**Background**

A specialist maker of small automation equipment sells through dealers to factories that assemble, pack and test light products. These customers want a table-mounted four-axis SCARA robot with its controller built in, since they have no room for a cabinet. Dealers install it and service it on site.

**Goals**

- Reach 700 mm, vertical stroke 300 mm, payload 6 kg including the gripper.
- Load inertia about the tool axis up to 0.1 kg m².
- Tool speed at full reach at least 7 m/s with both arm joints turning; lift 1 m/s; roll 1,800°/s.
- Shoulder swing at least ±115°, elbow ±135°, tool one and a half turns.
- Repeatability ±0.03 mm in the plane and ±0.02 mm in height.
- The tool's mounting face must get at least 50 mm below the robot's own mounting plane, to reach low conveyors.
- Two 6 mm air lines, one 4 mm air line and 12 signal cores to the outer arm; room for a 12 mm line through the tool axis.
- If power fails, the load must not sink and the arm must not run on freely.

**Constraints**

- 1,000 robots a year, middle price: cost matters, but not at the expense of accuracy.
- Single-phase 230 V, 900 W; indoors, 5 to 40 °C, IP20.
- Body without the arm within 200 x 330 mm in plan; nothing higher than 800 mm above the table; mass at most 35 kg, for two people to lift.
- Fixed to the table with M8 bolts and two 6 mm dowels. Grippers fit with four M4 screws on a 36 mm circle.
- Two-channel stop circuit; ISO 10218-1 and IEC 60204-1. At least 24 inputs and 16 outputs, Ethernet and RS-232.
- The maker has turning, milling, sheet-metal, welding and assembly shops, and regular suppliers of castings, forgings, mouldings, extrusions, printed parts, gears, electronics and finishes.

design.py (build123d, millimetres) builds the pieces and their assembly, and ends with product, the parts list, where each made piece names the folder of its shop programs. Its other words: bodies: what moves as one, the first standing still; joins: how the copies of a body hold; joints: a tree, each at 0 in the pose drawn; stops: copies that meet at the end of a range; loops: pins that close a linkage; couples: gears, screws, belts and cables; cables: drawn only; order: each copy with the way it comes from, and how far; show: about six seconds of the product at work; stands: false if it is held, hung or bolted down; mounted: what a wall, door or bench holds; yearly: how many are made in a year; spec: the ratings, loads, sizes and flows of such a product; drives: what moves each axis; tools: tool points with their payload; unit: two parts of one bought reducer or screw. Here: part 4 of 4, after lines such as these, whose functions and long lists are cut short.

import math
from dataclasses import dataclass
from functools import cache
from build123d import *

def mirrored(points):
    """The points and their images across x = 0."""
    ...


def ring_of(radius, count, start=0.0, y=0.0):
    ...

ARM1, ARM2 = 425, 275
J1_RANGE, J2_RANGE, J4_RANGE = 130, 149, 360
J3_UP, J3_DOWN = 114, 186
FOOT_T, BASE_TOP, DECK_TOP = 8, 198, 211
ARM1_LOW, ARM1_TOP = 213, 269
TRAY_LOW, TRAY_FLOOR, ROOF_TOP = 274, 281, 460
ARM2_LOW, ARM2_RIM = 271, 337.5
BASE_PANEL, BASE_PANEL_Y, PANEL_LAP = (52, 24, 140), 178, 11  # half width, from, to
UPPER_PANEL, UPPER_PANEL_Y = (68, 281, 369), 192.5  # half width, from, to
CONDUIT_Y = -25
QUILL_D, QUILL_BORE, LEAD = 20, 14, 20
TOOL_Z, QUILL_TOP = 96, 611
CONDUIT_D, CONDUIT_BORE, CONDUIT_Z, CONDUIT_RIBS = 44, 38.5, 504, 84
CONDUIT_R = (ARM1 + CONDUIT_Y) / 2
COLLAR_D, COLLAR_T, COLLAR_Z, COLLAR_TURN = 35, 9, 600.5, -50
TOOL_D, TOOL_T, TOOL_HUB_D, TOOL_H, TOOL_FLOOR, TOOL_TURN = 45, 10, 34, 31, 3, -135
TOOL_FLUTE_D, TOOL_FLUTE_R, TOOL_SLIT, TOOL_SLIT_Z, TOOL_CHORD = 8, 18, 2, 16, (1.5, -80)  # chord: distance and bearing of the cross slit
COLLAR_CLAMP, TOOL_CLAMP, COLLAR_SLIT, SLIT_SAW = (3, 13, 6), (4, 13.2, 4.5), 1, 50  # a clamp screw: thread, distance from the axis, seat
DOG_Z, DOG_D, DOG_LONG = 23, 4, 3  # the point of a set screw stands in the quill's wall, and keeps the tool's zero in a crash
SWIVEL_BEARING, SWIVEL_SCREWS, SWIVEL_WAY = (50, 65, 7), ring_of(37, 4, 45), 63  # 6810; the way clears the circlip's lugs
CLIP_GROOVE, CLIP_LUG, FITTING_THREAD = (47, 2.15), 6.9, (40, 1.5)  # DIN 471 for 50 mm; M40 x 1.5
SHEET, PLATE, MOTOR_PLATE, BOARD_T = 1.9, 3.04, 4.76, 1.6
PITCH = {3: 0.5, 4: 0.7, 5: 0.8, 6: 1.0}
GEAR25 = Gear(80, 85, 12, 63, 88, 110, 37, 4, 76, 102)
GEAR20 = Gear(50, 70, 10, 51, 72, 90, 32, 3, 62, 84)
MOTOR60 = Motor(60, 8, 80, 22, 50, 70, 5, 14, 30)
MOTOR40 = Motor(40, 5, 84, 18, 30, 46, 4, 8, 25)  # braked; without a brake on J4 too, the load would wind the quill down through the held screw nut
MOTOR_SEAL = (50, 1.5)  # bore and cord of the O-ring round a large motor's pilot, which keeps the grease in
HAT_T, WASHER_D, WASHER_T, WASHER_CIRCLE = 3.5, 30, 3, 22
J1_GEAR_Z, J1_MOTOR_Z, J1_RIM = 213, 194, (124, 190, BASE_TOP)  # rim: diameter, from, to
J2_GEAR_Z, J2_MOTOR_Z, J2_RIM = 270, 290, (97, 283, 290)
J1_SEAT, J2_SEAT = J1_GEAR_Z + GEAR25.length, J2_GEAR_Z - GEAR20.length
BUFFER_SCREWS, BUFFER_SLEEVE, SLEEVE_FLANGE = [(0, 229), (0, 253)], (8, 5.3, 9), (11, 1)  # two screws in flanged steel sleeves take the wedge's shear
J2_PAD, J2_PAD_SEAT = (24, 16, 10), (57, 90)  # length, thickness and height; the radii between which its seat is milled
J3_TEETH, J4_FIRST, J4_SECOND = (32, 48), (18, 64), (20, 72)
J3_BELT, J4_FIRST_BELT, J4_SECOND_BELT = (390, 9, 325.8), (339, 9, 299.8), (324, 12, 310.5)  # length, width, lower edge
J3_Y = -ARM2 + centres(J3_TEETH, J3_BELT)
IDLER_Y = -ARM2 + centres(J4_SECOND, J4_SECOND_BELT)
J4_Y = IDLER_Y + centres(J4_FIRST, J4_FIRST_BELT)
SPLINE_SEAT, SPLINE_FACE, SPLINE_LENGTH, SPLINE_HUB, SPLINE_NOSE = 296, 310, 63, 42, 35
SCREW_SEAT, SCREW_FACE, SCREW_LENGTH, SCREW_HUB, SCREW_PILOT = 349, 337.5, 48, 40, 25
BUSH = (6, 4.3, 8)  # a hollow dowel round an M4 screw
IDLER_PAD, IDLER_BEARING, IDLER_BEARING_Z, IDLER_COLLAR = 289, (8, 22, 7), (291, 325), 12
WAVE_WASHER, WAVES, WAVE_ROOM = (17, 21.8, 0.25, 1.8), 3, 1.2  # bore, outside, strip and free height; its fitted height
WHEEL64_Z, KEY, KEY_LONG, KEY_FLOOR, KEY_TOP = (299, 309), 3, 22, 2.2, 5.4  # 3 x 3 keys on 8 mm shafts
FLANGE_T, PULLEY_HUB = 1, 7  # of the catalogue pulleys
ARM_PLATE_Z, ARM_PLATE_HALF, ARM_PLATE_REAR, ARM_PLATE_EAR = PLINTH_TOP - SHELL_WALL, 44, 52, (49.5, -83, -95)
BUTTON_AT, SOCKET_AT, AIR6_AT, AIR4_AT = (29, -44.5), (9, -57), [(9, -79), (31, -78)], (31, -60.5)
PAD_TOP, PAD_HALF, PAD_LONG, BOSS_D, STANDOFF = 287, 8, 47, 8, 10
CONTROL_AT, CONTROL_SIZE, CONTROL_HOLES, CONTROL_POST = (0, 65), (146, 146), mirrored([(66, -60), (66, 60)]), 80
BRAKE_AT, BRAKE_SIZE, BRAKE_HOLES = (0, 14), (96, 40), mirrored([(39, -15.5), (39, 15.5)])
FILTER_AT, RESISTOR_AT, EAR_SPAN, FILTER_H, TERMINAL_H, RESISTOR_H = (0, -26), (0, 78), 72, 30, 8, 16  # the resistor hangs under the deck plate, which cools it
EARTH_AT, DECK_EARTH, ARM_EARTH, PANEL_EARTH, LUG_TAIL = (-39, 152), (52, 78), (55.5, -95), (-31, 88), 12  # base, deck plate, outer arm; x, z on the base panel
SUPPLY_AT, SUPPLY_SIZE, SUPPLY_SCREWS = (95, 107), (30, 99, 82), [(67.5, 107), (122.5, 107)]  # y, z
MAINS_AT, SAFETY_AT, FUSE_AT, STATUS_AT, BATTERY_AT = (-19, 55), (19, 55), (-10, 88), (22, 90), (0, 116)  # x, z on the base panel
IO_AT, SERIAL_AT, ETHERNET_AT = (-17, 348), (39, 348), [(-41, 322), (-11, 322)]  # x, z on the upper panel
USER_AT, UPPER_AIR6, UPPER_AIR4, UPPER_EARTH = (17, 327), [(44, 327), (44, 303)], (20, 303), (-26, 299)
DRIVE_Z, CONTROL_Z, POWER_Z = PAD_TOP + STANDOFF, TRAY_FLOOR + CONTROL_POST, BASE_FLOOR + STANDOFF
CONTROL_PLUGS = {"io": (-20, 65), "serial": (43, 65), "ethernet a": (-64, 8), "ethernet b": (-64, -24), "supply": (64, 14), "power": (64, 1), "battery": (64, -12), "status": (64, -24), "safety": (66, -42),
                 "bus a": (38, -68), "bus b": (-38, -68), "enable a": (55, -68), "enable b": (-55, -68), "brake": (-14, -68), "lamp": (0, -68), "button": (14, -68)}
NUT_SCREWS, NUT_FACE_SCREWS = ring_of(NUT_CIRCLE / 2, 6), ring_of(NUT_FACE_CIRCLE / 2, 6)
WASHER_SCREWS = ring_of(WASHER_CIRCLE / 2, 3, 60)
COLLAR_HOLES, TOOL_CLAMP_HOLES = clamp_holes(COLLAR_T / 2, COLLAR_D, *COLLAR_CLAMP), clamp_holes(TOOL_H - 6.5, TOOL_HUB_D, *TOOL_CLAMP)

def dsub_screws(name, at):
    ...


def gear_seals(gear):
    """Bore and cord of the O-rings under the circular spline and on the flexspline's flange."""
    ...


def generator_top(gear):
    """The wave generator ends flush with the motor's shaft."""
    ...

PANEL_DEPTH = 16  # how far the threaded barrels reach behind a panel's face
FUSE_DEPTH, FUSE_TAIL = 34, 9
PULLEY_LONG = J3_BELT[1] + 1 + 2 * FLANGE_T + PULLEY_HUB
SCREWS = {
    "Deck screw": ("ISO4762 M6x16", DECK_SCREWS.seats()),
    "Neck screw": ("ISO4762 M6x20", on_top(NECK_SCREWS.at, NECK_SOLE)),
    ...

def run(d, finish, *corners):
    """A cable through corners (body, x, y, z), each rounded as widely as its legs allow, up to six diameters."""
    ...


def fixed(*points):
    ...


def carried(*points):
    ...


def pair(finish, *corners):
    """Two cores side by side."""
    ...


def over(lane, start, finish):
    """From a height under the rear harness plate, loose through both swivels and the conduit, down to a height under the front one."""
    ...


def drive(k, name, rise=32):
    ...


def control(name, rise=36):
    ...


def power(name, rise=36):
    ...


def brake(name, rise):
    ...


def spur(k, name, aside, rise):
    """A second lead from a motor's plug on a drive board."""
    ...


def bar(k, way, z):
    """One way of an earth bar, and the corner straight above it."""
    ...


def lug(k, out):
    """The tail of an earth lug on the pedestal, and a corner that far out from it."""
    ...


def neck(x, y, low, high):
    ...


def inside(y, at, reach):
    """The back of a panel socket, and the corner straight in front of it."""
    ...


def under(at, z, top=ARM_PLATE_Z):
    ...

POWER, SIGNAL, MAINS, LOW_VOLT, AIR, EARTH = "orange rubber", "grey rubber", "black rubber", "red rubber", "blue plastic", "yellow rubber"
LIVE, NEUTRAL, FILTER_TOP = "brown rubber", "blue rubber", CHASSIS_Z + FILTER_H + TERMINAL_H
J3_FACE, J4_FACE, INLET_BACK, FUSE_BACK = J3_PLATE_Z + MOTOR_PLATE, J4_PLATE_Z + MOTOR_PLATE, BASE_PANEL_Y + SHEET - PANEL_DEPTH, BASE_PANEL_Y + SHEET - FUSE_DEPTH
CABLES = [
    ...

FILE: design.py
    run(6, AIR, *inside(UPPER_PANEL_Y, UPPER_AIR6[0], 156), *fixed((44, 156, 412)), *over(1, 422, 423), *carried((24, -52, 423)), *under(AIR6_AT[0], 423)),
    run(6, AIR, *inside(UPPER_PANEL_Y, UPPER_AIR6[1], 146), *fixed((52, 146, 408)), *over(0, 414, 412), *under(AIR6_AT[1], 412)),
    run(4, AIR, *inside(UPPER_PANEL_Y, UPPER_AIR4, 146), *fixed((28, 146, 416)), *over(9, 428, 421), *under(AIR4_AT, 421)),
    *(run(2, finish, *spur(k, f"motor {end}", side * aside, rise + 3 * n), *bar(1, way + n, DRIVE_Z + rise + 3 * n)[::-1])
      for k, end, side, way, rise in ((0, "a", 1, 0, 24), (0, "b", 1, 4, 24), (1, "a", -1, 2, 30), (1, "b", 1, 6, 30)) for n, (finish, aside) in enumerate(((EARTH, 5), (SIGNAL, 8)))),
    run(5, POWER, *spur(1, "motor a", 7, 54), *fixed((-16, 50, DRIVE_Z + 54)), *neck(-14, 144, DRIVE_Z + 54, 190), *neck(2, 110, 130, 80), *fixed((2, 40, 80)), *brake("motor a", 61)[::-1]),
    run(5, POWER, *spur(1, "motor b", -7, 47), *neck(16, 130, DRIVE_Z + 47, 190), *neck(16, 110, 130, 80), *brake("motor b", 61)[::-1]),
    *pair(LOW_VOLT, *power("coils", 33), *fixed((-38, BRAKE_AT[1], POWER_Z + 33)), *brake("coils", 33)[::-1]),
    run(3, EARTH, *bar(1, 8, 314), *fixed((62, 110, 314), (60, 143, 314), (60, 143, 400), (16, 143, 428)), *over(8, 431, 425),
        *carried((38, -10, 400), (38, -10, 370), (38, -80, 370), (ARM_EARTH[0] - LUG_TAIL + 1, ARM_EARTH[1], 355), (ARM_EARTH[0] - LUG_TAIL + 1, ARM_EARTH[1], ARM2_RIM + 0.8))),
    run(3, EARTH, *bar(0, 11, 42), *neck(42, 156, 42, 318), *fixed((52, 130, 318)), *bar(1, 11, 318)[::-1]),
    run(3, EARTH, *lug(1, 28), *fixed((48, 148, 150), (48, 148, 37)), *bar(0, 10, 37)[::-1]),
    run(3, EARTH, *lug(3, 21), *fixed((PANEL_EARTH[0], 157, 38)), *bar(0, 3, 38)[::-1]),
    run(3, EARTH, *lug(4, 18), *fixed((10, 172, 292), (56, 162, 292), (74, 136, 296), (74, 104, 308)), *bar(1, 10, 308)[::-1]),
    *(run(5, MAINS, *power(f"link {end}"), *fixed((x, 124, 120)), *neck(x, 138, 200, DRIVE_Z + 34), *drive(k, "link", 34)[::-1]) for k, (end, x) in enumerate((("a", 24), ("b", 1)))),
    *(core for k, end in enumerate("ab") for core in pair(LOW_VOLT, *control(f"enable {end}", 20), *neck(CONTROL_PLUGS[f"enable {end}"][0], -18, CONTROL_Z + 20, CONTROL_Z - 7),
                                                          *fixed((CONTROL_PLUGS[f"enable {end}"][0], 80, CONTROL_Z - 7)), *drive(k, "enable", CONTROL_Z - 7 - DRIVE_Z)[::-1])),
    *(run(4, SIGNAL, *control(f"bus {end}", 25), *drive(k, "bus", CONTROL_Z + 25 - DRIVE_Z)[::-1]) for k, end in enumerate("ab")),
    run(3, LIVE, *fixed((MAINS_AT[0] - 6, INLET_BACK, MAINS_AT[1] + 3), (MAINS_AT[0] - 6, 150, MAINS_AT[1] + 3), (MAINS_AT[0] - 6, 150, FUSE_AT[1]), (FUSE_AT[0] - FUSE_TAIL / 2, 150, FUSE_AT[1]))),
    run(3, LIVE, *fixed((FUSE_AT[0], FUSE_BACK, FUSE_AT[1]), (FUSE_AT[0], FILTER_AT[1], FUSE_AT[1]), (FUSE_AT[0], FILTER_AT[1], FILTER_TOP))),
    run(3, NEUTRAL, *inside(BASE_PANEL_Y, MAINS_AT, 130), *fixed((-4, 100, FUSE_AT[1]), (-4, FILTER_AT[1], FUSE_AT[1]), (-4, FILTER_AT[1], FILTER_TOP))),
    run(6, MAINS, *fixed((10, FILTER_AT[1], FILTER_TOP), (10, FILTER_AT[1], 72)), *power("mains", 53)[::-1]),
    run(5, MAINS, *fixed((-22, FILTER_AT[1], FILTER_TOP), (-22, FILTER_AT[1], 76), (-30, 10, 76), (-30, SUPPLY_AT[0] - SUPPLY_SIZE[1] / 2, 76))),
    run(3, EARTH, *fixed((MAINS_AT[0] + 5, INLET_BACK, MAINS_AT[1] - 5), (MAINS_AT[0] + 5, 150, MAINS_AT[1] - 5), (-36, 150, 44)), *lug(0, 16)[::-1]),
    *pair(MAINS, *neck(22, RESISTOR_AT[1], BASE_TOP - RESISTOR_H, 170), *fixed((8, 128, 170)), *power("resistor", 43)[::-1]),
    *pair(LOW_VOLT, *neck(-22, RESISTOR_AT[1], BASE_TOP - RESISTOR_H, 166), *neck(8, 115, 150, 42), *power("thermal", 23)[::-1]),
    run(5, LOW_VOLT, *inside(BASE_PANEL_Y, SAFETY_AT, 144), *neck(38, 146, 180, 402), *control("safety", 41)[::-1]),
    run(3, EARTH, *fixed((-20, SUPPLY_AT[0] + SUPPLY_SIZE[1] / 2, 72), (-20, 156, 72)), *bar(0, 5, 66)[::-1]),
    run(4, LOW_VOLT, *fixed((-30, 125, SUPPLY_AT[1] + SUPPLY_SIZE[2] / 2), (-30, 125, 170)), *neck(-30, 148, 200, 397), *control("supply")[::-1]),
    run(4, SIGNAL, *power("control", 28), *fixed((8, 112, 47)), *neck(34, 142, 140, 397), *control("power")[::-1]),
    *pair(LOW_VOLT, *fixed((0, BASE_PANEL_Y - 19, BATTERY_AT[1]), (0, 142, BATTERY_AT[1]), (0, 142, 401)), *control("battery", 40)[::-1]),
    *pair(LOW_VOLT, *inside(BASE_PANEL_Y, STATUS_AT, 141), *fixed((22, 141, 393)), *control("status", 32)[::-1]),
    *(run(4.5, SIGNAL, *inside(UPPER_PANEL_Y, at, 158), *fixed((at[0], 158, 404)), *control(f"ethernet {end}", 43)[::-1]) for at, end in zip(ETHERNET_AT, "ab")),
    *(run(2, SIGNAL, *fixed((at[0], UPPER_PANEL_Y - 10, at[1]), (at[0], 166, at[1]), (at[0], 166, 385)), *control(name, 24)[::-1]) for at, name in ((IO_AT, "io"), (SERIAL_AT, "serial"))),
]


# ================================================================ The product
def named(name, *numbers):
    """Copies by number; a kind of screw without numbers gives all of them."""
    return [f"{name}-{k}" for k in numbers or range(1, len(SCREWS[name][1]) + 1)]


def span(name, first, last):
    return named(name, *range(first, last + 1))


def one(*names, k=1):
    return [f"{name}-{k}" for name in names]


def put(names, way=None, travel=60):
    return {"put": names, **({"from": way, "travel": travel} if way else {})}


def made(folder, material, finish, **more):
    return {"folder": folder, "material": material, "finish": finish, **more}


def bought(name, finish, material, grams, *threads, **more):
    return {"bought": name, "finish": finish, "material": material, "grams": grams, **({"threads": [t for group in threads for t in group]} if threads else {}), **more}


def thread(points, d, z0, z1, male=False, pitch=None):
    return [{"male": male, "d": d, "pitch": pitch or PITCH[d], "from": [x, y, z0], "to": [x, y, z1]} for x, y in points]


def barrel(d):
    return thread([(0, 0)], d, 0, -PANEL_DEPTH, True, 1)


def sideways(d, start, end):
    return [{"male": False, "d": d, "pitch": PITCH[d], "from": list(start), "to": list(end)}]


def spacer(name, m, length, stud, grams):
    return bought(name, "brass", "brass C360", grams, thread([(0, 0)], m, 0, -stud, True), thread([(0, 0)], m, length, length - min(8, length - 1)))


def gear_pieces(axis, g, size, grams):
    name = f"strain wave reducer size {size}, hat type with crossed roller bearing, {g.ratio} to 1"
    top, race_top = generator_top(g), g.length - HAT_T
    threads = ([], thread(ring_of(g.spline_circle / 2, 12), g.screw, g.spline_t, g.spline_t + 12), thread(ring_of(g.outer_circle / 2, 12), g.screw, race_top, g.spline_t + 2), [], thread(WASHER_SCREWS, 3, top, top - 9))
    return {f"{axis} {part}": bought(name, "steel", "alloy steel 42CrMo4", w, *[t] * bool(t)) for part, w, t in zip(GEAR_PARTS, grams, threads)}


def motor_pieces(size, name, grams, *shaft_thread):
    looks = (("black paint", "aluminium A380"), ("copper", "copper"), ("steel", "steel C45"), ("black plastic", "PBT-GF30"))
    return {f"{size} motor {part}": bought(name, *look, w, *shaft_thread * (part == "rotor")) for part, look, w in zip(MOTOR_PARTS, looks, grams)}


def motor(size, k, rotor=True):
    return [f"{size} motor {part}-{k}" for part in MOTOR_PARTS if rotor or part != "rotor"]


def earth(k):
    return one("Earth lug", "Toothed lock washer", "Earth screw", k=k)


def earth_bar_steps(k, travel):
    return [put(one("Earth bar", k=k), UP, travel), put(span("Toothed lock washer", 2 * k + 4, 2 * k + 5), UP, travel), put(span("Earth bar screw", 2 * k - 1, 2 * k), UP, travel)]


def panel_earth_steps(k):
    return [put(one("Panel earth screw", k=k), REAR, 15), *(put([c], FRONT, 15) for c in one("Earth lug", "Toothed lock washer", k=k + 3) + one("Earth nut", k=k))]


def swivel(k):
    return one("Swivel", "Swivel bearing inner ring", "Circlip", "Conduit fitting", k=k)


def swivel_steps(flange, k):
    return [put([flange]), put(one("Swivel bearing inner ring", "Swivel bearing outer ring", k=k), DOWN, 12), put(one("Swivel", k=k), UP, 20), put(one("Circlip", k=k), DOWN, 8)]


def generator_steps(axis, k, way):
    return [put(one(f"{axis} output seal"), way, 6), put(one("Generator washer", k=k), way, 40), put(one("Shaft end screw", k=k) + span("Generator screw", 3 * k - 2, 3 * k), way, 50)]

def flex(name, on, moves, at, piece):
    return {"name": name, "type": "hinge", "on": on, "moves": moves, "at": at, "axis": [1, 0, 0], "flexes": piece}


def by_path(names, *moves):
    return {"put": names, "path": list(moves)}


def drive_motor_steps(axis, k, set_screw):
    """A braked motor on its plate, with its pulley keyed on and retained."""
    return [put(one(f"{axis} motor plate")), put(motor("Braked", k), UP, 30), put(span("Motor washer", 2 * k - 1, 2 * k), UP, 110), put(span("Small motor screw", 2 * k - 1, 2 * k), UP, 110),
            put(one(f"{axis} motor pulley"), DOWN, 25), put(one("Pulley end washer", k=k), DOWN, 6), put(one("Pulley end screw", k=k), DOWN, 12), put(one(set_screw), FRONT, 30)]


def idler_bearing_step(k):
    return put(one("Idler bearing inner ring", "Idler bearing outer ring", k=k), UP, 12)


def harness_steps(k):
    """The plate that holds the harness under a swivel."""
    return [put(span("Harness sleeve", 4 * k - 3, 4 * k), DOWN, 20),
            {"group": f"harness plate {k}", "steps": [put(one("Harness plate", k=k)), put(one("Cable clamp insert", k=k), (UP, DOWN)[k - 1], 10)]}, put([f"@harness plate {k}"], DOWN, 15)]


UP, DOWN, REAR, FRONT = [0, 0, 1], [0, 0, -1], [0, 1, 0], [0, -1, 0]
GEAR_PARTS, MOTOR_PARTS = ("circular spline", "bearing inner ring", "bearing outer ring", "flexspline", "wave generator"), ("case", "stator", "rotor", "encoder")
WHITE, CAST, WROUGHT = "#e9e9e7 paint", "aluminium A356", "aluminium 6061-T6"
BALL_SCREW, BALL_SPLINE = "ball screw 20 x 20 on a hollow splined shaft, with rotary nut", "rotary ball spline nut 20 with support bearings"
FILTER = "mains filter 250 V 10 A with surge varistor and shrouded terminals"
BUTTON, LAMP = "push button 12 mm 24 V", "LED signal lamp 12 mm 24 V"
ENCODER = "absolute encoder with RS-485 at 2.5 Mbit/s"
SCREW_FINISHES = {"Deck screw": "zinc steel", "Rear flange screw": "zinc steel", **dict.fromkeys(("Clamp screw", "Tool clamp screw", "Cover rim screw", "Cover top screw", "Tie bracket screw"), "chrome")}
J2_AT, QUILL_AT = [0, -ARM1, ARM1_TOP], [0, -ARM1 - ARM2, SPLINE_SEAT]

product = {
    "name": "Four-axis SCARA robot with built-in controller, 700 mm reach",
    "yearly": 1000,
    "pieces": {
        "Base": made("base", CAST, WHITE),
        "Deck plate": made("deck_plate", WROUGHT, WHITE),
        "Upper support": made("upper_support", CAST, WHITE),
        "Control cover": made("control_cover", "PC-ABS V0", "#e9e9e7 plastic"),
        "Inner arm": made("inner_arm", CAST, WHITE),
        "Belly plate": made("belly_plate", "aluminium 5052-H32", WHITE),
        "Outer arm": made("outer_arm", CAST, WHITE),
        "Arm cover": made("arm_cover", "PC-ABS V0", "#2fb038 plastic"),
        "J1 flange": made("j1_flange", WROUGHT, "aluminium"),
        "J2 flange": made("j2_flange", WROUGHT, "aluminium"),
        "Generator washer": made("generator_washer", "free-cutting steel 11SMnPb30", "blackened steel"),
        "J3 motor plate": made("j3_motor_plate", "mild steel S235", "zinc steel"),
        "J4 motor plate": made("j4_motor_plate", "mild steel S235", "zinc steel"),
        "J1 buffer": made("j1_buffer", "rubber NBR", "black rubber"),
        "J2 stop": made("j2_stop", "steel C45", "zinc steel"),
        "Screw pulley": made("screw_pulley", WROUGHT, "aluminium"),
        "Spline pulley": made("spline_pulley", WROUGHT, "aluminium"),
        "Idler pulley": made("idler_pulley", WROUGHT, "aluminium"),
        "Idler shaft": made("idler_shaft", "steel C45", "blackened steel"),
        "Idler holder": made("idler_holder", WROUGHT, "aluminium"),
        "Idler cap": made("idler_cap", WROUGHT, "aluminium"),
        "Nut bracket": made("nut_bracket", WROUGHT, "aluminium"),
        "Stop collar": made("stop_collar", "steel C45", "chrome"),
        "Tool flange": made("tool_flange", "steel C45", "chrome", threads=[t for x, z in TOOL_CLAMP_HOLES["thread"].at for t in sideways(TOOL_CLAMP[0], (x, TOOL_SLIT / 2, z), (x, 8, z))]),
        "Arm plate": made("arm_plate", "steel DC01", "#9b9794 paint"),
        "Plate leg": made("plate_leg", "steel DC01", "zinc steel"),
        "Tie bracket": made("tie_bracket", "steel DC01", "zinc steel"),
        "Rear conduit flange": made("rear_conduit_flange", WROUGHT, "#232323 anodised"),
        "Front conduit flange": made("front_conduit_flange", WROUGHT, "#232323 anodised"),
        "Swivel": made("swivel", WROUGHT, "#232323 anodised"),
        "Base panel": made("base_panel", "steel DC01", WHITE),
        "Upper panel": made("upper_panel", "steel DC01", WHITE),
        "Supply chassis": made("supply_chassis", "steel DC01", "zinc steel"),
        "Flange spacer": made("flange_spacer", "steel DC01", "#232323 paint"),
        "Harness plate": made("harness_plate", "steel DC01", "zinc steel"),
        "Roof post": made("roof_post", WROUGHT, "aluminium"),
        "Roof plate": made("roof_plate", "steel DC01", "zinc steel"),
        "Power board": made("power_board", "FR4", "green"),
        "Brake board": made("brake_board", "FR4", "green"),
        "Drive board": made("drive_board", "FR4", "green"),
        "Control board": made("control_board", "FR4", "green"),
        **gear_pieces("J1", GEAR25, 25, (210, 370, 440, 130, 200)),
        **gear_pieces("J2", GEAR20, 20, (125, 205, 255, 85, 160)),
        **motor_pieces("Large", f"AC servo motor 400 W 1.27 N m 6500 rpm 230 V, 60 mm frame, shaft seal, {ENCODER}", (300, 560, 340, 70), thread([(0, 0)], 4, MOTOR60.shaft, MOTOR60.shaft - 12)),
        **motor_pieces("Braked", f"AC servo motor 100 W 0.32 N m 6000 rpm 230 V, 40 mm frame, holding brake 24 V 6 W, keyed shaft, {ENCODER}", (220, 260, 130, 40), thread([(0, 0)], 3, MOTOR40.shaft, MOTOR40.shaft - 8)),
        "Motor seal": {"bought": "ORING {:g}x{:g}".format(*MOTOR_SEAL)},
        "J1 spline seal": {"bought": "ORING {:g}x{:g}".format(*gear_seals(GEAR25)[0])},
        "J1 output seal": {"bought": "ORING {:g}x{:g}".format(*gear_seals(GEAR25)[1])},
        "J2 spline seal": {"bought": "ORING {:g}x{:g}".format(*gear_seals(GEAR20)[0])},
        "J2 output seal": {"bought": "ORING {:g}x{:g}".format(*gear_seals(GEAR20)[1])},
        "Dowel": {"bought": "ISO2338 5x12"},
        "Hollow dowel": bought("hollow dowel pin {:g} x {:g} x {:g}".format(*BUSH), "steel", "steel C45", 0.9),
        "Buffer sleeve": bought("flanged spacer sleeve {1:g} x {0:g} x {2:g}".format(*BUFFER_SLEEVE), "zinc steel", "free-cutting steel 11SMnPb30", 2.3),
        "J2 buffer": bought("urethane pad {:g} x {:g} x {:g}, 90 Shore A".format(*J2_PAD), "black rubber", "TPU", 4.6),
        "Dog screw": bought("set screw with dog point ISO 4028 M6 x 10", "blackened steel", "alloy steel 42CrMo4", 1.6, thread([(0, 0)], 6, 0, DOG_LONG - 10, True)),
        "Lift buffer": bought("urethane stop cap for a 40 mm nut", "black rubber", "TPU", 27),
        "Nose buffer": bought("urethane washer 23 x 34 x 6", "black rubber", "TPU", 3.5),
        **{f"{axis} motor pulley": bought(f"flanged timing pulley {teeth} teeth 3GT, 8 mm bore with keyway", "aluminium", WROUGHT, grams,
                                          sideways(m, *((0, -r, PULLEY_LONG - PULLEY_HUB / 2) for r in (hub / 2, MOTOR40.shaft_d / 2))))
           for axis, teeth, hub, m, grams in (("J3", J3_TEETH[0], 20, 4, 24), ("J4", J4_FIRST[0], 14, 3, 7))},
        "Idler pinion": bought(f"flanged timing pulley {J4_SECOND[0]} teeth 3GT without hub, 8 mm bore with keyway", "blackened steel", "steel C45", 26),
        **{name: bought(f"timing belt {belt[0]}-3GT-{belt[1]}", "black rubber", "rubber CR", 9) for name, belt in (("J3 belt", J3_BELT), ("J4 first belt", J4_FIRST_BELT), ("J4 second belt", J4_SECOND_BELT))},
        "Idler bearing inner ring": {"bought": "BEARING 608"},
        "Idler bearing outer ring": {"bought": "BEARING 608"},
        "Idler spacer": bought("bearing spacer ring 8 x 12 x 1", "steel", "steel C45", 0.5),
        "Idler wave washer": bought("wave spring washer for a 608 bearing, {:g} x {:g} x {:g}, free height {:g}".format(*WAVE_WASHER), "blackened steel", "spring steel", 0.3, flexible=True),
        "Idler key": bought(f"parallel key DIN 6885 A {KEY} x {KEY} x {KEY_LONG}", "steel", "steel C45", 1.5),
        "Pulley end washer": bought("wide washer 3.2 x 12", "zinc steel", "steel DC01", 0.8),
        "Slot washer": {"bought": "ISO7089 M4"},
        "Motor washer": bought("serrated safety washer 4.3 x 7 x 0.5", "blackened steel", "spring steel", 0.1),
        "Spline nut ring": bought(BALL_SPLINE, "steel", "bearing steel 100Cr6", 240),
        "Spline nut": bought(BALL_SPLINE, "steel", "bearing steel 100Cr6", 460, thread(NUT_FACE_SCREWS, 4, SPLINE_SEAT - SPLINE_FACE, SPLINE_SEAT - SPLINE_FACE + 9)),
        "Screw nut ring": bought(BALL_SCREW, "steel", "bearing steel 100Cr6", 200),
        "Screw nut": bought(BALL_SCREW, "steel", "bearing steel 100Cr6", 330, thread(NUT_FACE_SCREWS, 4, SCREW_FACE - SCREW_SEAT, SCREW_FACE - SCREW_SEAT + 9)),
        "Quill": bought(BALL_SCREW, "chrome", "bearing steel 100Cr6", 620),
        "Swivel bearing inner ring": bought("thin ball bearing 6810, 50 x 65 x 7", "steel", "bearing steel 100Cr6", 20),
        "Swivel bearing outer ring": bought("thin ball bearing 6810, 50 x 65 x 7", "steel", "bearing steel 100Cr6", 32),
        "Circlip": bought("circlip DIN 471 50 x 2", "blackened steel", "spring steel", 10, flexible=True),
        "Conduit fitting": bought("conduit gland NW37, M40 x 1.5", "#2b2b2b plastic", "PA6", 55, thread([(0, 0)], FITTING_THREAD[0], 0, -12, True, FITTING_THREAD[1])),
        **{f"Conduit {end} half": bought("corrugated flexible conduit hose NW37", "#161616 plastic", "PA6", 85, flexible=True) for end in ("rear", "front")},
        "Cable clamp insert": bought("multi-hole cable grommet for a 36 mm hole", "black rubber", "rubber NBR", 8),
        "Harness sleeve": bought("spacer sleeve 3.2 x 6 x 6", "brass", "brass C360", 1),
        "Harness nut": {"bought": "ISO4032 M3"},
        "Large air union": bought("push-in bulkhead union 6 mm", "chrome", "brass C360", 24, barrel(14)),
        "Large release ring": bought("push-in bulkhead union 6 mm", "#e0e0d8 plastic", "acetal (POM)", 0.5),
        "Small air union": bought("push-in bulkhead union 4 mm", "chrome", "brass C360", 17, barrel(12)),
        "Small release ring": bought("push-in bulkhead union 4 mm", "#e0e0d8 plastic", "acetal (POM)", 0.4),
        "User socket": bought("panel socket M16, 12 poles", "black plastic", "PA6-GF30", 12, barrel(16)),
        "Button body": bought(BUTTON, "black plastic", "PA6", 5, barrel(12)),
        "Button cap": bought(BUTTON, "#3f78d0 plastic", "PC", 0.5),
        "Lamp body": bought(LAMP, "black plastic", "PA6", 5, barrel(12)),
        "Lamp lens": bought(LAMP, "clear", "PC", 2),
        "Mains inlet": bought("panel plug M20, 3 poles 250 V 16 A", "black plastic", "PA6-GF30 V0", 25, barrel(20)),
        "Fuse holder": bought("panel fuse holder M12 with a 5 x 20 fuse, T 10 A 250 V", "black plastic", "PA6-GF30 V0", 7, barrel(12)),
        "Safety socket": bought("panel socket M20, 8 poles, for the two-channel stop circuit", "black plastic", "PA6-GF30", 22, barrel(20)),
        "Ethernet socket": bought("panel coupler M20 for Ethernet", "black plastic", "PA6-GF30", 15, barrel(20)),
        "IO socket": bought("D-sub socket, 62 poles, shell C", "steel", "steel DC01", 22, thread(dsub_screws("io", (0, 0)), 3, -SHEET, -SHEET - 4)),
        "Serial socket": bought("D-sub socket, 9 poles", "steel", "steel DC01", 8, thread(dsub_screws("serial", (0, 0)), 3, -SHEET, -SHEET - 4)),
        "Jack post": spacer("D-sub jack post M3", 3, 5, 5, 1),
        **{f"M{d} lock nut": bought(f"panel lock nut M{d} x 1", "chrome", "brass C360", grams, thread([(0, 0)], d, 0, 3, pitch=1)) for d, grams in ((12, 1.4), (14, 2.4), (16, 2.8), (20, 3.6))},
        "Encoder battery": bought("encoder backup pack 3.6 V in its holder, with protection diode", "blue plastic", "ABS", 30, thread(mirrored([(20, 0)]), 3, -SHEET, -SHEET - 8)),
        "Mains filter": bought(FILTER, "steel", "steel DC01", 130),
        "Filter terminals": bought(FILTER, "grey plastic", "PA6", 10),
        "Braking resistor": bought("braking resistor 50 ohm 50 W, aluminium housed, with thermal switch", "gold anodised", "aluminium 6063-T6", 60),
        "Control supply": bought("enclosed power supply 230 V to 24 V 2.2 A", "aluminium", "aluminium 5052-H32", 250, *(sideways(3, (0, y - SUPPLY_AT[0], 0), (5, y - SUPPLY_AT[0], 0)) for y, _ in SUPPLY_SCREWS)),
        "Earth lug": bought("ring terminal M4 for protective earth", "brass", "brass C260", 0.55),
        "Earth bar": bought("earth terminal bar, 12 push-in ways for 0.5 to 4 mm2", "brass", "brass C360", 45),
        "Toothed lock washer": bought("toothed lock washer DIN 6797 A 4.3", "zinc steel", "spring steel", 0.14),
        "Earth nut": {"bought": "ISO4032 M4"},
        "Clinch standoff": {"bought": "STANDOFF M3x10"},
        "Clinch nut": {"bought": "CLINCH M3"},
        "Power module": bought("three-phase IGBT power module 600 V 10 A, SDIP-25L", "black plastic", "bakelite", 14),
        "Drive spacer": spacer("hexagon spacer M3 x 10", 3, STANDOFF, 6, 2),
        "Control spacer": spacer("hexagon spacer M4 x 80", 4, CONTROL_POST, 6, 24),
        **{name: {"bought": kind, **({"finish": SCREW_FINISHES[name]} if name in SCREW_FINISHES else {})} for name, (kind, _) in SCREWS.items()},
    },
    "bodies": {
        "pedestal": one("Base"),
        "J1 rotor": one("Large motor rotor", "J1 wave generator", "Generator washer", "Shaft end screw") + span("Generator screw", 1, 3),
        "inner arm": one("Inner arm", "Belly plate", "J1 bearing outer ring", "J1 flexspline", "J1 output seal", "J2 bearing outer ring", "J2 flexspline", "J2 output seal")
        + one("J2 stop") + named("Stop screw") + named("J1 output screw") + named("J2 output screw") + named("Belly screw"),
        "outer arm": one("Outer arm", "Arm cover", "J2 flange", "J2 circular spline", "J2 bearing inner ring", "J2 spline seal", "J3 motor plate", "J3 belt", "J4 motor plate",
                         "J4 first belt", "J4 second belt", "Idler holder", "Idler cap", "Idler wave washer", "Spline nut ring", "Screw nut ring", "Nut bracket", "Arm plate", "Tie bracket", "Front conduit flange",
                         "Small air union", "Small release ring", "User socket", "Button body", "Button cap", "Lamp body", "Lamp lens", "M16 lock nut")
        + motor("Large", 2, False) + motor("Braked", 1, False) + motor("Braked", 2, False) + one("Swivel bearing outer ring", "Motor seal", "Harness plate", "Cable clamp insert", k=2) + named("M12 lock nut", 1, 3, 4)
        + [c for name in ("Idler bearing outer ring", "J2 buffer", "Plate leg", "Large air union", "Large release ring", "M14 lock nut") for c in named(name, 1, 2)]
        + span("Large motor screw", 5, 8) + span("Slot washer", 1, 12) + span("Motor washer", 1, 4) + span("Hollow dowel", 1, 4) + span("Harness sleeve", 5, 8) + span("Clinch nut", 1, 6) + earth(3)
        + [c for name in ("J2 flange screw", "J2 spline screw", "Small motor screw", "Nut flange screw", "Nut bracket screw", "Slot screw", "Holder screw", "Idler cap screw", "Arm plate screw",
                          "Leg screw", "Tie bracket screw", "Cover rim screw", "Cover top screw", "Front flange screw") for c in named(name)],
        "J2 rotor": one("Large motor rotor", "Generator washer", "Shaft end screw", k=2) + one("J2 wave generator") + span("Generator screw", 4, 6),
        "J3 rotor": one("Braked motor rotor", "Pulley end washer", "Pulley end screw", "J3 motor pulley", "Large pulley set screw"),
        "J4 rotor": one("Braked motor rotor", "Pulley end washer", "Pulley end screw", k=2) + one("J4 motor pulley", "Small pulley set screw"),
        "idler": one("Idler shaft", "Idler key", "Idler pulley", "Idler pinion", "Idler spacer") + named("Idler bearing inner ring", 1, 2),
        "spline nut": one("Spline nut", "Spline pulley", "Nose buffer") + span("Pulley screw", 1, 6),
        "screw nut": one("Screw nut", "Screw pulley", "Lift buffer") + span("Pulley screw", 7, 12),
        "quill": one("Quill", "Stop collar", "Tool flange", "Clamp screw", "Tool clamp screw", "Dog screw"),
        "front swivel": swivel(2),
        "front conduit": one("Conduit front half"),
        "rear conduit": one("Conduit rear half"),
        "rear swivel": swivel(1),
    },
    "joins": [
        *([f"Dowel-{k}", "Base-1", "press"] for k in range(1, 5)),
        *([f"Hollow dowel-{k}", "Idler holder-1" if k < 3 else "Outer arm-1", "press"] for k in range(1, 5)),
        ["J1 buffer-1", "Upper support-1", "glue"], *([f"J2 buffer-{k}", "Outer arm-1", "glue"] for k in (1, 2)),
        # Clinch parts are pressed until the sheet flows into their grooves
        *([f"Clinch standoff-{k}", "Supply chassis-1", "press"] for k in range(1, 9)),
        *([f"Clinch nut-{k}", f"Plate leg-{(k + 1) // 2}" if k < 5 else "Tie bracket-1", "press"] for k in range(1, 7)),
        *([f"Power module-{k}", f"Drive board-{(k + 1) // 2}", "solder"] for k in range(1, 5)),
        *([f"Swivel bearing inner ring-{k}", f"Swivel-{k}", "press"] for k in (1, 2)),
        *([copy, "Idler shaft-1", "press"] for copy in named("Idler bearing inner ring", 1, 2) + one("Idler pulley", "Idler pinion")), ["Idler bearing outer ring-1", "Idler holder-1", "press"],
        *([f"Cable clamp insert-{k}", f"Harness plate-{k}", "press"] for k in (1, 2)),
        ["Stop collar-1", "Quill-1", "clamp"], ["Tool flange-1", "Quill-1", "clamp"],
        ["Lift buffer-1", "Screw nut-1", "press"], ["Nose buffer-1", "Spline nut-1", "glue"],
        ["Conduit rear half-1", "Conduit fitting-1", "snap"], ["Conduit front half-1", "Conduit fitting-2", "snap"],
    ],
    # Keep-out, which the controller watches: with J1 beyond 100 degrees, J2 stays within 140 to the same side (less with plugs on the upper panel), or the arm cover meets the housing.
    "joints": [
        {"name": "J1", "type": "hinge", "on": "pedestal", "moves": "inner arm", "at": [0, 0, J1_SEAT], "axis": UP, "range": [-J1_RANGE, J1_RANGE]},
        {"name": "J2", "type": "hinge", "on": "inner arm", "moves": "outer arm", "at": J2_AT, "axis": UP, "range": [-J2_RANGE, J2_RANGE]},
        {"name": "J4", "type": "hinge", "on": "outer arm", "moves": "spline nut", "at": QUILL_AT, "axis": UP, "range": [-J4_RANGE, J4_RANGE]},
        {"name": "J3", "type": "slide", "on": "spline nut", "moves": "quill", "at": QUILL_AT, "axis": DOWN, "range": [-J3_UP, J3_DOWN]},
        {"name": "J1 motor", "type": "hinge", "on": "pedestal", "moves": "J1 rotor", "at": [0, 0, J1_MOTOR_Z], "axis": UP},
        {"name": "J2 motor", "type": "hinge", "on": "outer arm", "moves": "J2 rotor", "at": [0, -ARM1, J2_MOTOR_Z], "axis": UP},
        {"name": "screw nut", "type": "hinge", "on": "outer arm", "moves": "screw nut", "at": [0, -ARM1 - ARM2, SCREW_SEAT], "axis": UP},
        {"name": "J3 motor", "type": "hinge", "on": "outer arm", "moves": "J3 rotor", "at": [0, J3_Y - ARM1, J3_FACE], "axis": UP},
        {"name": "idler", "type": "hinge", "on": "outer arm", "moves": "idler", "at": [0, IDLER_Y - ARM1, IDLER_BEARING_Z[1]], "axis": UP},
        {"name": "J4 motor", "type": "hinge", "on": "outer arm", "moves": "J4 rotor", "at": [0, J4_Y - ARM1, J4_FACE], "axis": UP},
        {"name": "front swivel", "type": "hinge", "on": "outer arm", "moves": "front swivel", "at": [0, -ARM1, ARM_PLATE_Z], "axis": UP},
        # The conduit is one hose that bends all along its arch
        flex("front bend", "front swivel", "front conduit", [0, -ARM1, CONDUIT_Z], "Conduit front half-1"),
        flex("crown bend", "front conduit", "rear conduit", [0, CONDUIT_Y - CONDUIT_R, CONDUIT_Z + CONDUIT_R], "Conduit rear half-1"),
        flex("rear bend", "rear conduit", "rear swivel", [0, CONDUIT_Y, CONDUIT_Z], "Conduit rear half-1"),
    ],
    # The conduit's rear end stands ahead of J1, so its arch opens by up to 42 mm as the arm swings.
    "loops": [{"between": ["rear swivel", "pedestal"], "at": [0, CONDUIT_Y, ROOF_TOP + z], "axis": UP} for z in (0, SWIVEL_BEARING[2])],
    "stops": [{"joint": "J3", "at": -J3_UP, "between": one("Tool flange", "Nose buffer")}, {"joint": "J3", "at": J3_DOWN, "between": one("Stop collar", "Lift buffer")}],
    "couples": [
        {"follows": "J1 motor", "drive": "J1", "ratio": -GEAR25.ratio, "between": one("J1 wave generator", "J1 flexspline"), "unit": True},
        {"follows": "J2 motor", "drive": "J2", "ratio": GEAR20.ratio, "between": one("J2 wave generator", "J2 flexspline"), "unit": True},
        # The screw nut also turns one to one with J4, to keep the height
        {"follows": "screw nut", "drive": "J3", "ratio": 360 / LEAD, "between": one("Screw nut", "Quill"), "unit": True},
        {"follows": "J3 motor", "drive": "screw nut", "between": one("J3 motor pulley", "Screw pulley"), "belt": "J3 belt-1"},
        {"follows": "idler", "drive": "J4", "between": one("Idler pinion", "Spline pulley"), "belt": "J4 second belt-1"},
        {"follows": "J4 motor", "drive": "idler", "between": one("J4 motor pulley", "Idler pulley"), "belt": "J4 first belt-1"},
    ],
    # J1 and J2 give what motor and gear allow at 75%; J3 and J4 what the 100 W motors give through their belts at 90%, J4's peak held to what its second belt bears.
    "drives": [
        {"joint": "J1", "by": one("Large motor stator", "Large motor rotor"), "rated": 76, "peak": 178, "speed": 400},
        {"joint": "J2", "by": one("Large motor stator", "Large motor rotor", k=2), "rated": 33, "peak": 73, "speed": 740},
        {"joint": "J3", "by": one("Braked motor stator", "Braked motor rotor"), "rated": 135, "peak": 400, "speed": 1100, "brake": True, "with": "J4"},
        {"joint": "J4", "by": one("Braked motor stator", "Braked motor rotor", k=2), "rated": 3.7, "peak": 8, "speed": 2150, "brake": True},
    ],
    "tools": [{"on": "Tool flange-1", "at": [0, -ARM1 - ARM2, TOOL_Z], "payload_kg": 6}],
    # Rails:
    #   230 V AC, 7 A at 900 W and 13 A while the link gives its peak: mains inlet, the panel's slow fuse in the live core, filter, then the power board's mains relay and its PTC, which a second relay bridges once the link is charged; the filter also feeds the control supply.
    #   325 V DC link, 6 A peak: the power board's bridge and three capacitors, to the two drive boards; its chopper feeds the braking resistor, whose thermal switch drops the mains relay.
    #   24 V DC, 2.2 A, its minus earthed: control supply to the control board, and through the bus cables to the drive boards' logic (3.3 V behind reinforced converters, and 5 V for the encoders).
    #   Switched 24 V, behind the control board's two force-guided relays. The first alone feeds the gate supplies (15 V behind reinforced converters), through the bus cables.
    #     The second alone lights the couplers that enable the power modules, through cables of their own. Both in series feed the mains relay, the brake board's relays and both brakes.
    #   3.6 V: encoder battery, through the control board and the bus cables, to all four encoders.
    #   The user's inputs and outputs are isolated, and run on the user's own 24 V.
    # Loads:
    #   J1 and J2 motors (2.8 A, 8.4 A peak) and encoders: drive board 2, channels b and a. J4 and J3 motors (1.1 A, 3.3 A peak) and encoders: drive board 1, channels b and a.
    #   Dynamic brake: whenever its relays have no current, the brake board shorts the J1 and J2 motors through resistors, which stops either axis from full speed in about 70 degrees or less.
    #   Brakes of J3 and J4 (in parallel, 0.5 A), arm lamp, base lamp and release button: the control board's plugs brake, lamp, status and button.
    #   Stop and reset buttons: outside, on the safety socket. Each channel latches a stop at once, and the drives brake the arm in 0.3 s; after 0.5 s the relays drop whatever the processors do,
    #     which takes the torque away and closes all brakes. Only letting go of the reset button starts them again.
    #   Earth: inlet to its own lug on the base. From the base's bar to the supply's minus, the base panel, the deck plate and the tray's bar; from that to the upper panel, the outer arm and all four motors.
    #   User wiring and three air tubes run from the upper panel to the arm plate.
    "cables": CABLES,
    "order": [
        put(one("Base")),
        put(span("Dowel", 1, 4), UP, 15),
        {"group": "supply", "steps": [
            put(one("Supply chassis")), put(span("Clinch standoff", 1, 8), DOWN, 15), put(one("Power board", "Brake board"), UP, 150), put(span("Board screw", 9, 16), UP, 150),
            put(one("Control supply"), [1, 0, 0], 100), put(named("Supply screw"), [-1, 0, 0], 15)]},
        put(["@supply"], UP, 200), put(one("Mains filter", "Filter terminals"), UP, 200), put(named("Unit screw") + named("Chassis screw"), UP, 200), *earth_bar_steps(1, 200), *(put([c], UP, 200) for c in earth(1)),
        {"group": "shoulder", "steps": [
            put(one("Deck plate")), put(one("Braking resistor"), DOWN, 20), put(named("Resistor screw"), DOWN, 25), *(put([c], DOWN, 25) for c in earth(2)),
            put(one("J1 flange"), DOWN, 30), put(named("J1 flange screw"), DOWN, 30), put(one("J1 spline seal"), UP, 10), put(one(*(f"J1 {part}" for part in GEAR_PARTS)), UP, 30), put(named("J1 spline screw"), DOWN, 50),
            put(one("Motor seal"), DOWN, 10), put(motor("Large", 1), DOWN, 45), put(span("Large motor screw", 1, 4), DOWN, 120), *generator_steps("J1", 1, UP)]},
        put(["@shoulder"], UP, 120), put(named("Deck screw"), UP, 30),
        put(one("Inner arm"), UP, 50), put(named("J1 output screw"), UP, 40), put(one("J2 stop"), UP, 15), put(named("Stop screw"), UP, 25),
        {"group": "outer arm", "steps": [
            put(one("Outer arm")), put(named("J2 buffer", 1, 2), DOWN, 15), put(named("Hollow dowel", 3, 4), UP, 10), *(put([c], UP, 20) for c in earth(3)), put(one("J2 flange"), UP, 80), put(named("J2 flange screw"), UP, 70), put(one("J2 spline seal"), DOWN, 10),
            put(one(*(f"J2 {part}" for part in GEAR_PARTS)), DOWN, 30), put(named("J2 spline screw"), UP, 90), put(one("Motor seal", k=2), UP, 60), put(motor("Large", 2), UP, 80), put(span("Large motor screw", 5, 8), UP, 120),
            *generator_steps("J2", 2, DOWN),
            put(one("Spline nut ring", "Spline nut"), UP, 100), put(one("Nose buffer"), DOWN, 10), put(span("Nut flange screw", 1, 6), UP, 60), put(one("Spline pulley"), UP, 50), put(span("Pulley screw", 1, 6), UP, 50),
            # Each belt goes over its flanged pulley at the wide end of its loop, and slides down the grooves of the large wheel, which has no flange.
            {"group": "idler", "steps": [
                put(one("Idler holder")), put(named("Hollow dowel", 1, 2), UP, 10), idler_bearing_step(1),
                {"group": "idler shaft", "steps": [
                    put(one("Idler shaft")), put(one("Idler key"), [1, 0, 0], 10), put(one("Idler pulley"), UP, 35), put(one("Idler pinion"), UP, 25), put(one("Idler spacer"), UP, 10), idler_bearing_step(2)]},
                put(["@idler shaft"], UP, 40), put(one("J4 first belt"), UP, 40),
                put(one("Idler wave washer"), UP, 10), put(one("Idler cap"), UP, 15), put(named("Idler cap screw"), UP, 30),
                by_path(one("J4 second belt"), [0, 22, 0], [0, 0, 35])]},
            put(["@idler"], UP, 60), put(span("Slot washer", 1, 4), UP, 60), put(named("Holder screw"), UP, 70),
            {"group": "roll motor", "steps": drive_motor_steps("J4", 2, "Small pulley set screw")},
            by_path(["@roll motor"], [0, -15, 0], [0, 0, 60]), put(span("Slot washer", 5, 8), UP, 110), put(span("Slot screw", 1, 4), UP, 120),
            {"group": "lift motor", "steps": [*drive_motor_steps("J3", 1, "Large pulley set screw"), by_path(one("J3 belt"), [0, 55, 0], [0, 0, -25])]},
            put(["@lift motor"], UP, 40), put(span("Slot washer", 9, 12), UP, 110), put(span("Slot screw", 5, 8), UP, 120),
            {"group": "quill", "steps": [
                put(one("Screw nut ring", "Screw nut", "Quill")), put(one("Nut bracket"), UP, 280), put(span("Nut flange screw", 7, 12), DOWN, 30),
                put(one("Screw pulley"), DOWN, 245), put(span("Pulley screw", 7, 12), DOWN, 30), put(one("Lift buffer"), UP, 240)]},
            put(["@quill"], UP, 250), put(named("Nut bracket screw"), UP, 40),
            {"group": "arm plate", "steps": [
                put(one("Arm plate")), {"group": "tie", "steps": [put(one("Tie bracket")), put(named("Clinch nut", 5, 6), DOWN, 30)]}, put(["@tie"], DOWN, 130), put(named("Tie bracket screw"), UP, 15),
                put(one("Large air union", "Large release ring"), UP, 25), put(one("M14 lock nut"), DOWN, 20), put(one("Large air union", "Large release ring", k=2), UP, 25), put(one("M14 lock nut", k=2), DOWN, 20),
                put(one("Small air union", "Small release ring"), UP, 25), put(one("M12 lock nut", k=4), DOWN, 20), put(one("Button body", "Button cap"), UP, 25), put(one("M12 lock nut", k=3), DOWN, 20),
                put(one("User socket"), UP, 25), put(one("M16 lock nut"), DOWN, 20),
                {"group": "front swivel", "steps": swivel_steps("Front conduit flange-1", 2)}, put(["@front swivel"], UP, 30), *harness_steps(2), put(named("Front flange screw"), DOWN, 25), put(one("Conduit fitting", k=2), UP, 20),
                *(step for k, inward in ((1, [-1, 0, 0]), (2, [1, 0, 0])) for step in (
                    {"group": f"leg {k}", "steps": [put(one("Plate leg", k=k)), put(named("Clinch nut", 2 * k - 1, 2 * k), inward, 10)]}, put([f"@leg {k}"], DOWN, 25))),
                put(named("Leg screw", 1, 2), [1, 0, 0], 15), put(named("Leg screw", 3, 4), [-1, 0, 0], 15)]},
            put(["@arm plate"], UP, 130), put(named("Arm plate screw"), UP, 150),
            {"group": "arm cover", "steps": [put(one("Arm cover")), put(one("Lamp body", "Lamp lens"), UP, 25), put(one("M12 lock nut"), DOWN, 20)]},
            put(["@arm cover"], UP, 300), put(named("Cover rim screw"), UP, 140), put(named("Cover top screw"), UP, 15)]},
        put(["@outer arm"], UP, 50), put(named("J2 output screw"), DOWN, 40), put(one("Belly plate"), DOWN, 10), put(named("Belly screw"), DOWN, 15),
        put(one("Stop collar"), UP, 20), put(one("Clamp screw"), [math.sin(math.radians(COLLAR_TURN)), -math.cos(math.radians(COLLAR_TURN)), 0], 30),
        put(one("Tool flange"), DOWN, 35), put(one("Tool clamp screw"), [math.sin(math.radians(TOOL_TURN)), -math.cos(math.radians(TOOL_TURN)), 0], 30),
        put(one("Dog screw"), [*ring_of(1, 1, TOOL_TURN + 180)[0], 0], 20),
        {"group": "controller", "steps": [
            put(one("Upper support")), *earth_bar_steps(2, 120), put(one("J1 buffer"), FRONT, 30), put(named("Buffer sleeve", 1, 2), FRONT, 30), put(named("Buffer screw"), FRONT, 40), put(span("Drive spacer", 1, 8), UP, 100),
            *(step for k in (1, 2) for step in (
                {"group": f"drive {k}", "steps": [put(one("Drive board", k=k)), put(named("Power module", 2 * k - 1, 2 * k), DOWN, 15)]}, put([f"@drive {k}"], UP, 100))),
            put(named("Module screw"), UP, 100), put(span("Board screw", 1, 8), UP, 100), put(span("Control spacer", 1, 4), UP, 110),
            put(span("Roof post", 1, 4), UP, 100), put(named("Post foot screw"), DOWN, 20)]},
        put(["@controller"], UP, 90), put(named("Neck screw"), UP, 200),
        {"group": "base panel", "steps": [
            put(one("Base panel")), *panel_earth_steps(1), put(one("Fuse holder"), REAR, 45), put(one("M12 lock nut", k=6), FRONT, 40), put(one("Mains inlet", "Safety socket"), REAR, 25), put(named("M20 lock nut", 1, 2), FRONT, 20), put(one("Lamp body", "Lamp lens", k=2), REAR, 25),
            put(one("M12 lock nut", k=2), FRONT, 20), put(one("Encoder battery"), FRONT, 20), put(named("Battery screw"), REAR, 15)]},
        put(["@base panel"], REAR, 45), put(span("Panel screw", 1, 6), REAR, 30),
        {"group": "upper panel", "steps": [
            put(one("Upper panel")), *panel_earth_steps(2), put(named("Ethernet socket", 1, 2) + one("User socket", k=2), REAR, 25), put(named("M20 lock nut", 3, 4) + one("M16 lock nut", k=2), FRONT, 20),
            *(put(one(f"{size} air union", f"{size} release ring", k=k), REAR, 25) for size, k in (("Large", 3), ("Large", 4), ("Small", 2))),
            put(named("M14 lock nut", 3, 4) + one("M12 lock nut", k=5), FRONT, 20), put(one("IO socket", "Serial socket"), FRONT, 20), put(span("Jack post", 1, 4), REAR, 15)]},
        put(["@upper panel"], REAR, 30), put(span("Panel screw", 7, 12), REAR, 20),
        # The harness, plugged in the outer arm before its cover went on, is drawn through the conduit, the control cover, the rear gland and its swivel, and plugged to the drive boards, which still lie open.
        # The conduit hangs on it until its ends are snapped into the glands.
        put(one("Control board"), UP, 110), put(named("Control board screw"), UP, 40),
        {"group": "roof", "steps": [
            put(one("Roof plate")), put(one("Flange spacer"), UP, 10), {"group": "rear swivel", "steps": swivel_steps("Rear conduit flange-1", 1)}, put(["@rear swivel"], UP, 20), put(named("Rear flange screw"), UP, 30),
            *harness_steps(1), put(span("Harness nut", 1, 4), DOWN, 10), put(one("Conduit fitting"), UP, 20)]},
        put(["@roof"], UP, 30), put(named("Post top screw"), UP, 15),
        put(one("Control cover"), UP, 260), put(named("Cover rear screw"), REAR, 20), put(one("Conduit rear half", "Conduit front half"), UP, 30),
    ],
    "show": [
        {"move": {"J1": -30, "J2": -60, "J3": -100, "J4": -90}, "seconds": 1},
        {"move": {"J3": 70}, "seconds": 0.6},
        {"move": {"J3": -100}, "seconds": 0.6},
        {"move": {"J1": 35, "J2": 95, "J4": 270}, "seconds": 1.5},
        {"move": {"J3": 70}, "seconds": 0.6},
        {"move": {"J3": -100}, "seconds": 0.6},
        {"move": {"J1": 0, "J2": 0, "J3": 0, "J4": 0}, "seconds": 1.1},
    ],
    "stands": False,
    "mounted": one("Base"),
    "spec": {"grams": 29000, "volts": 230, "watts": 900, "ip": 20},
}
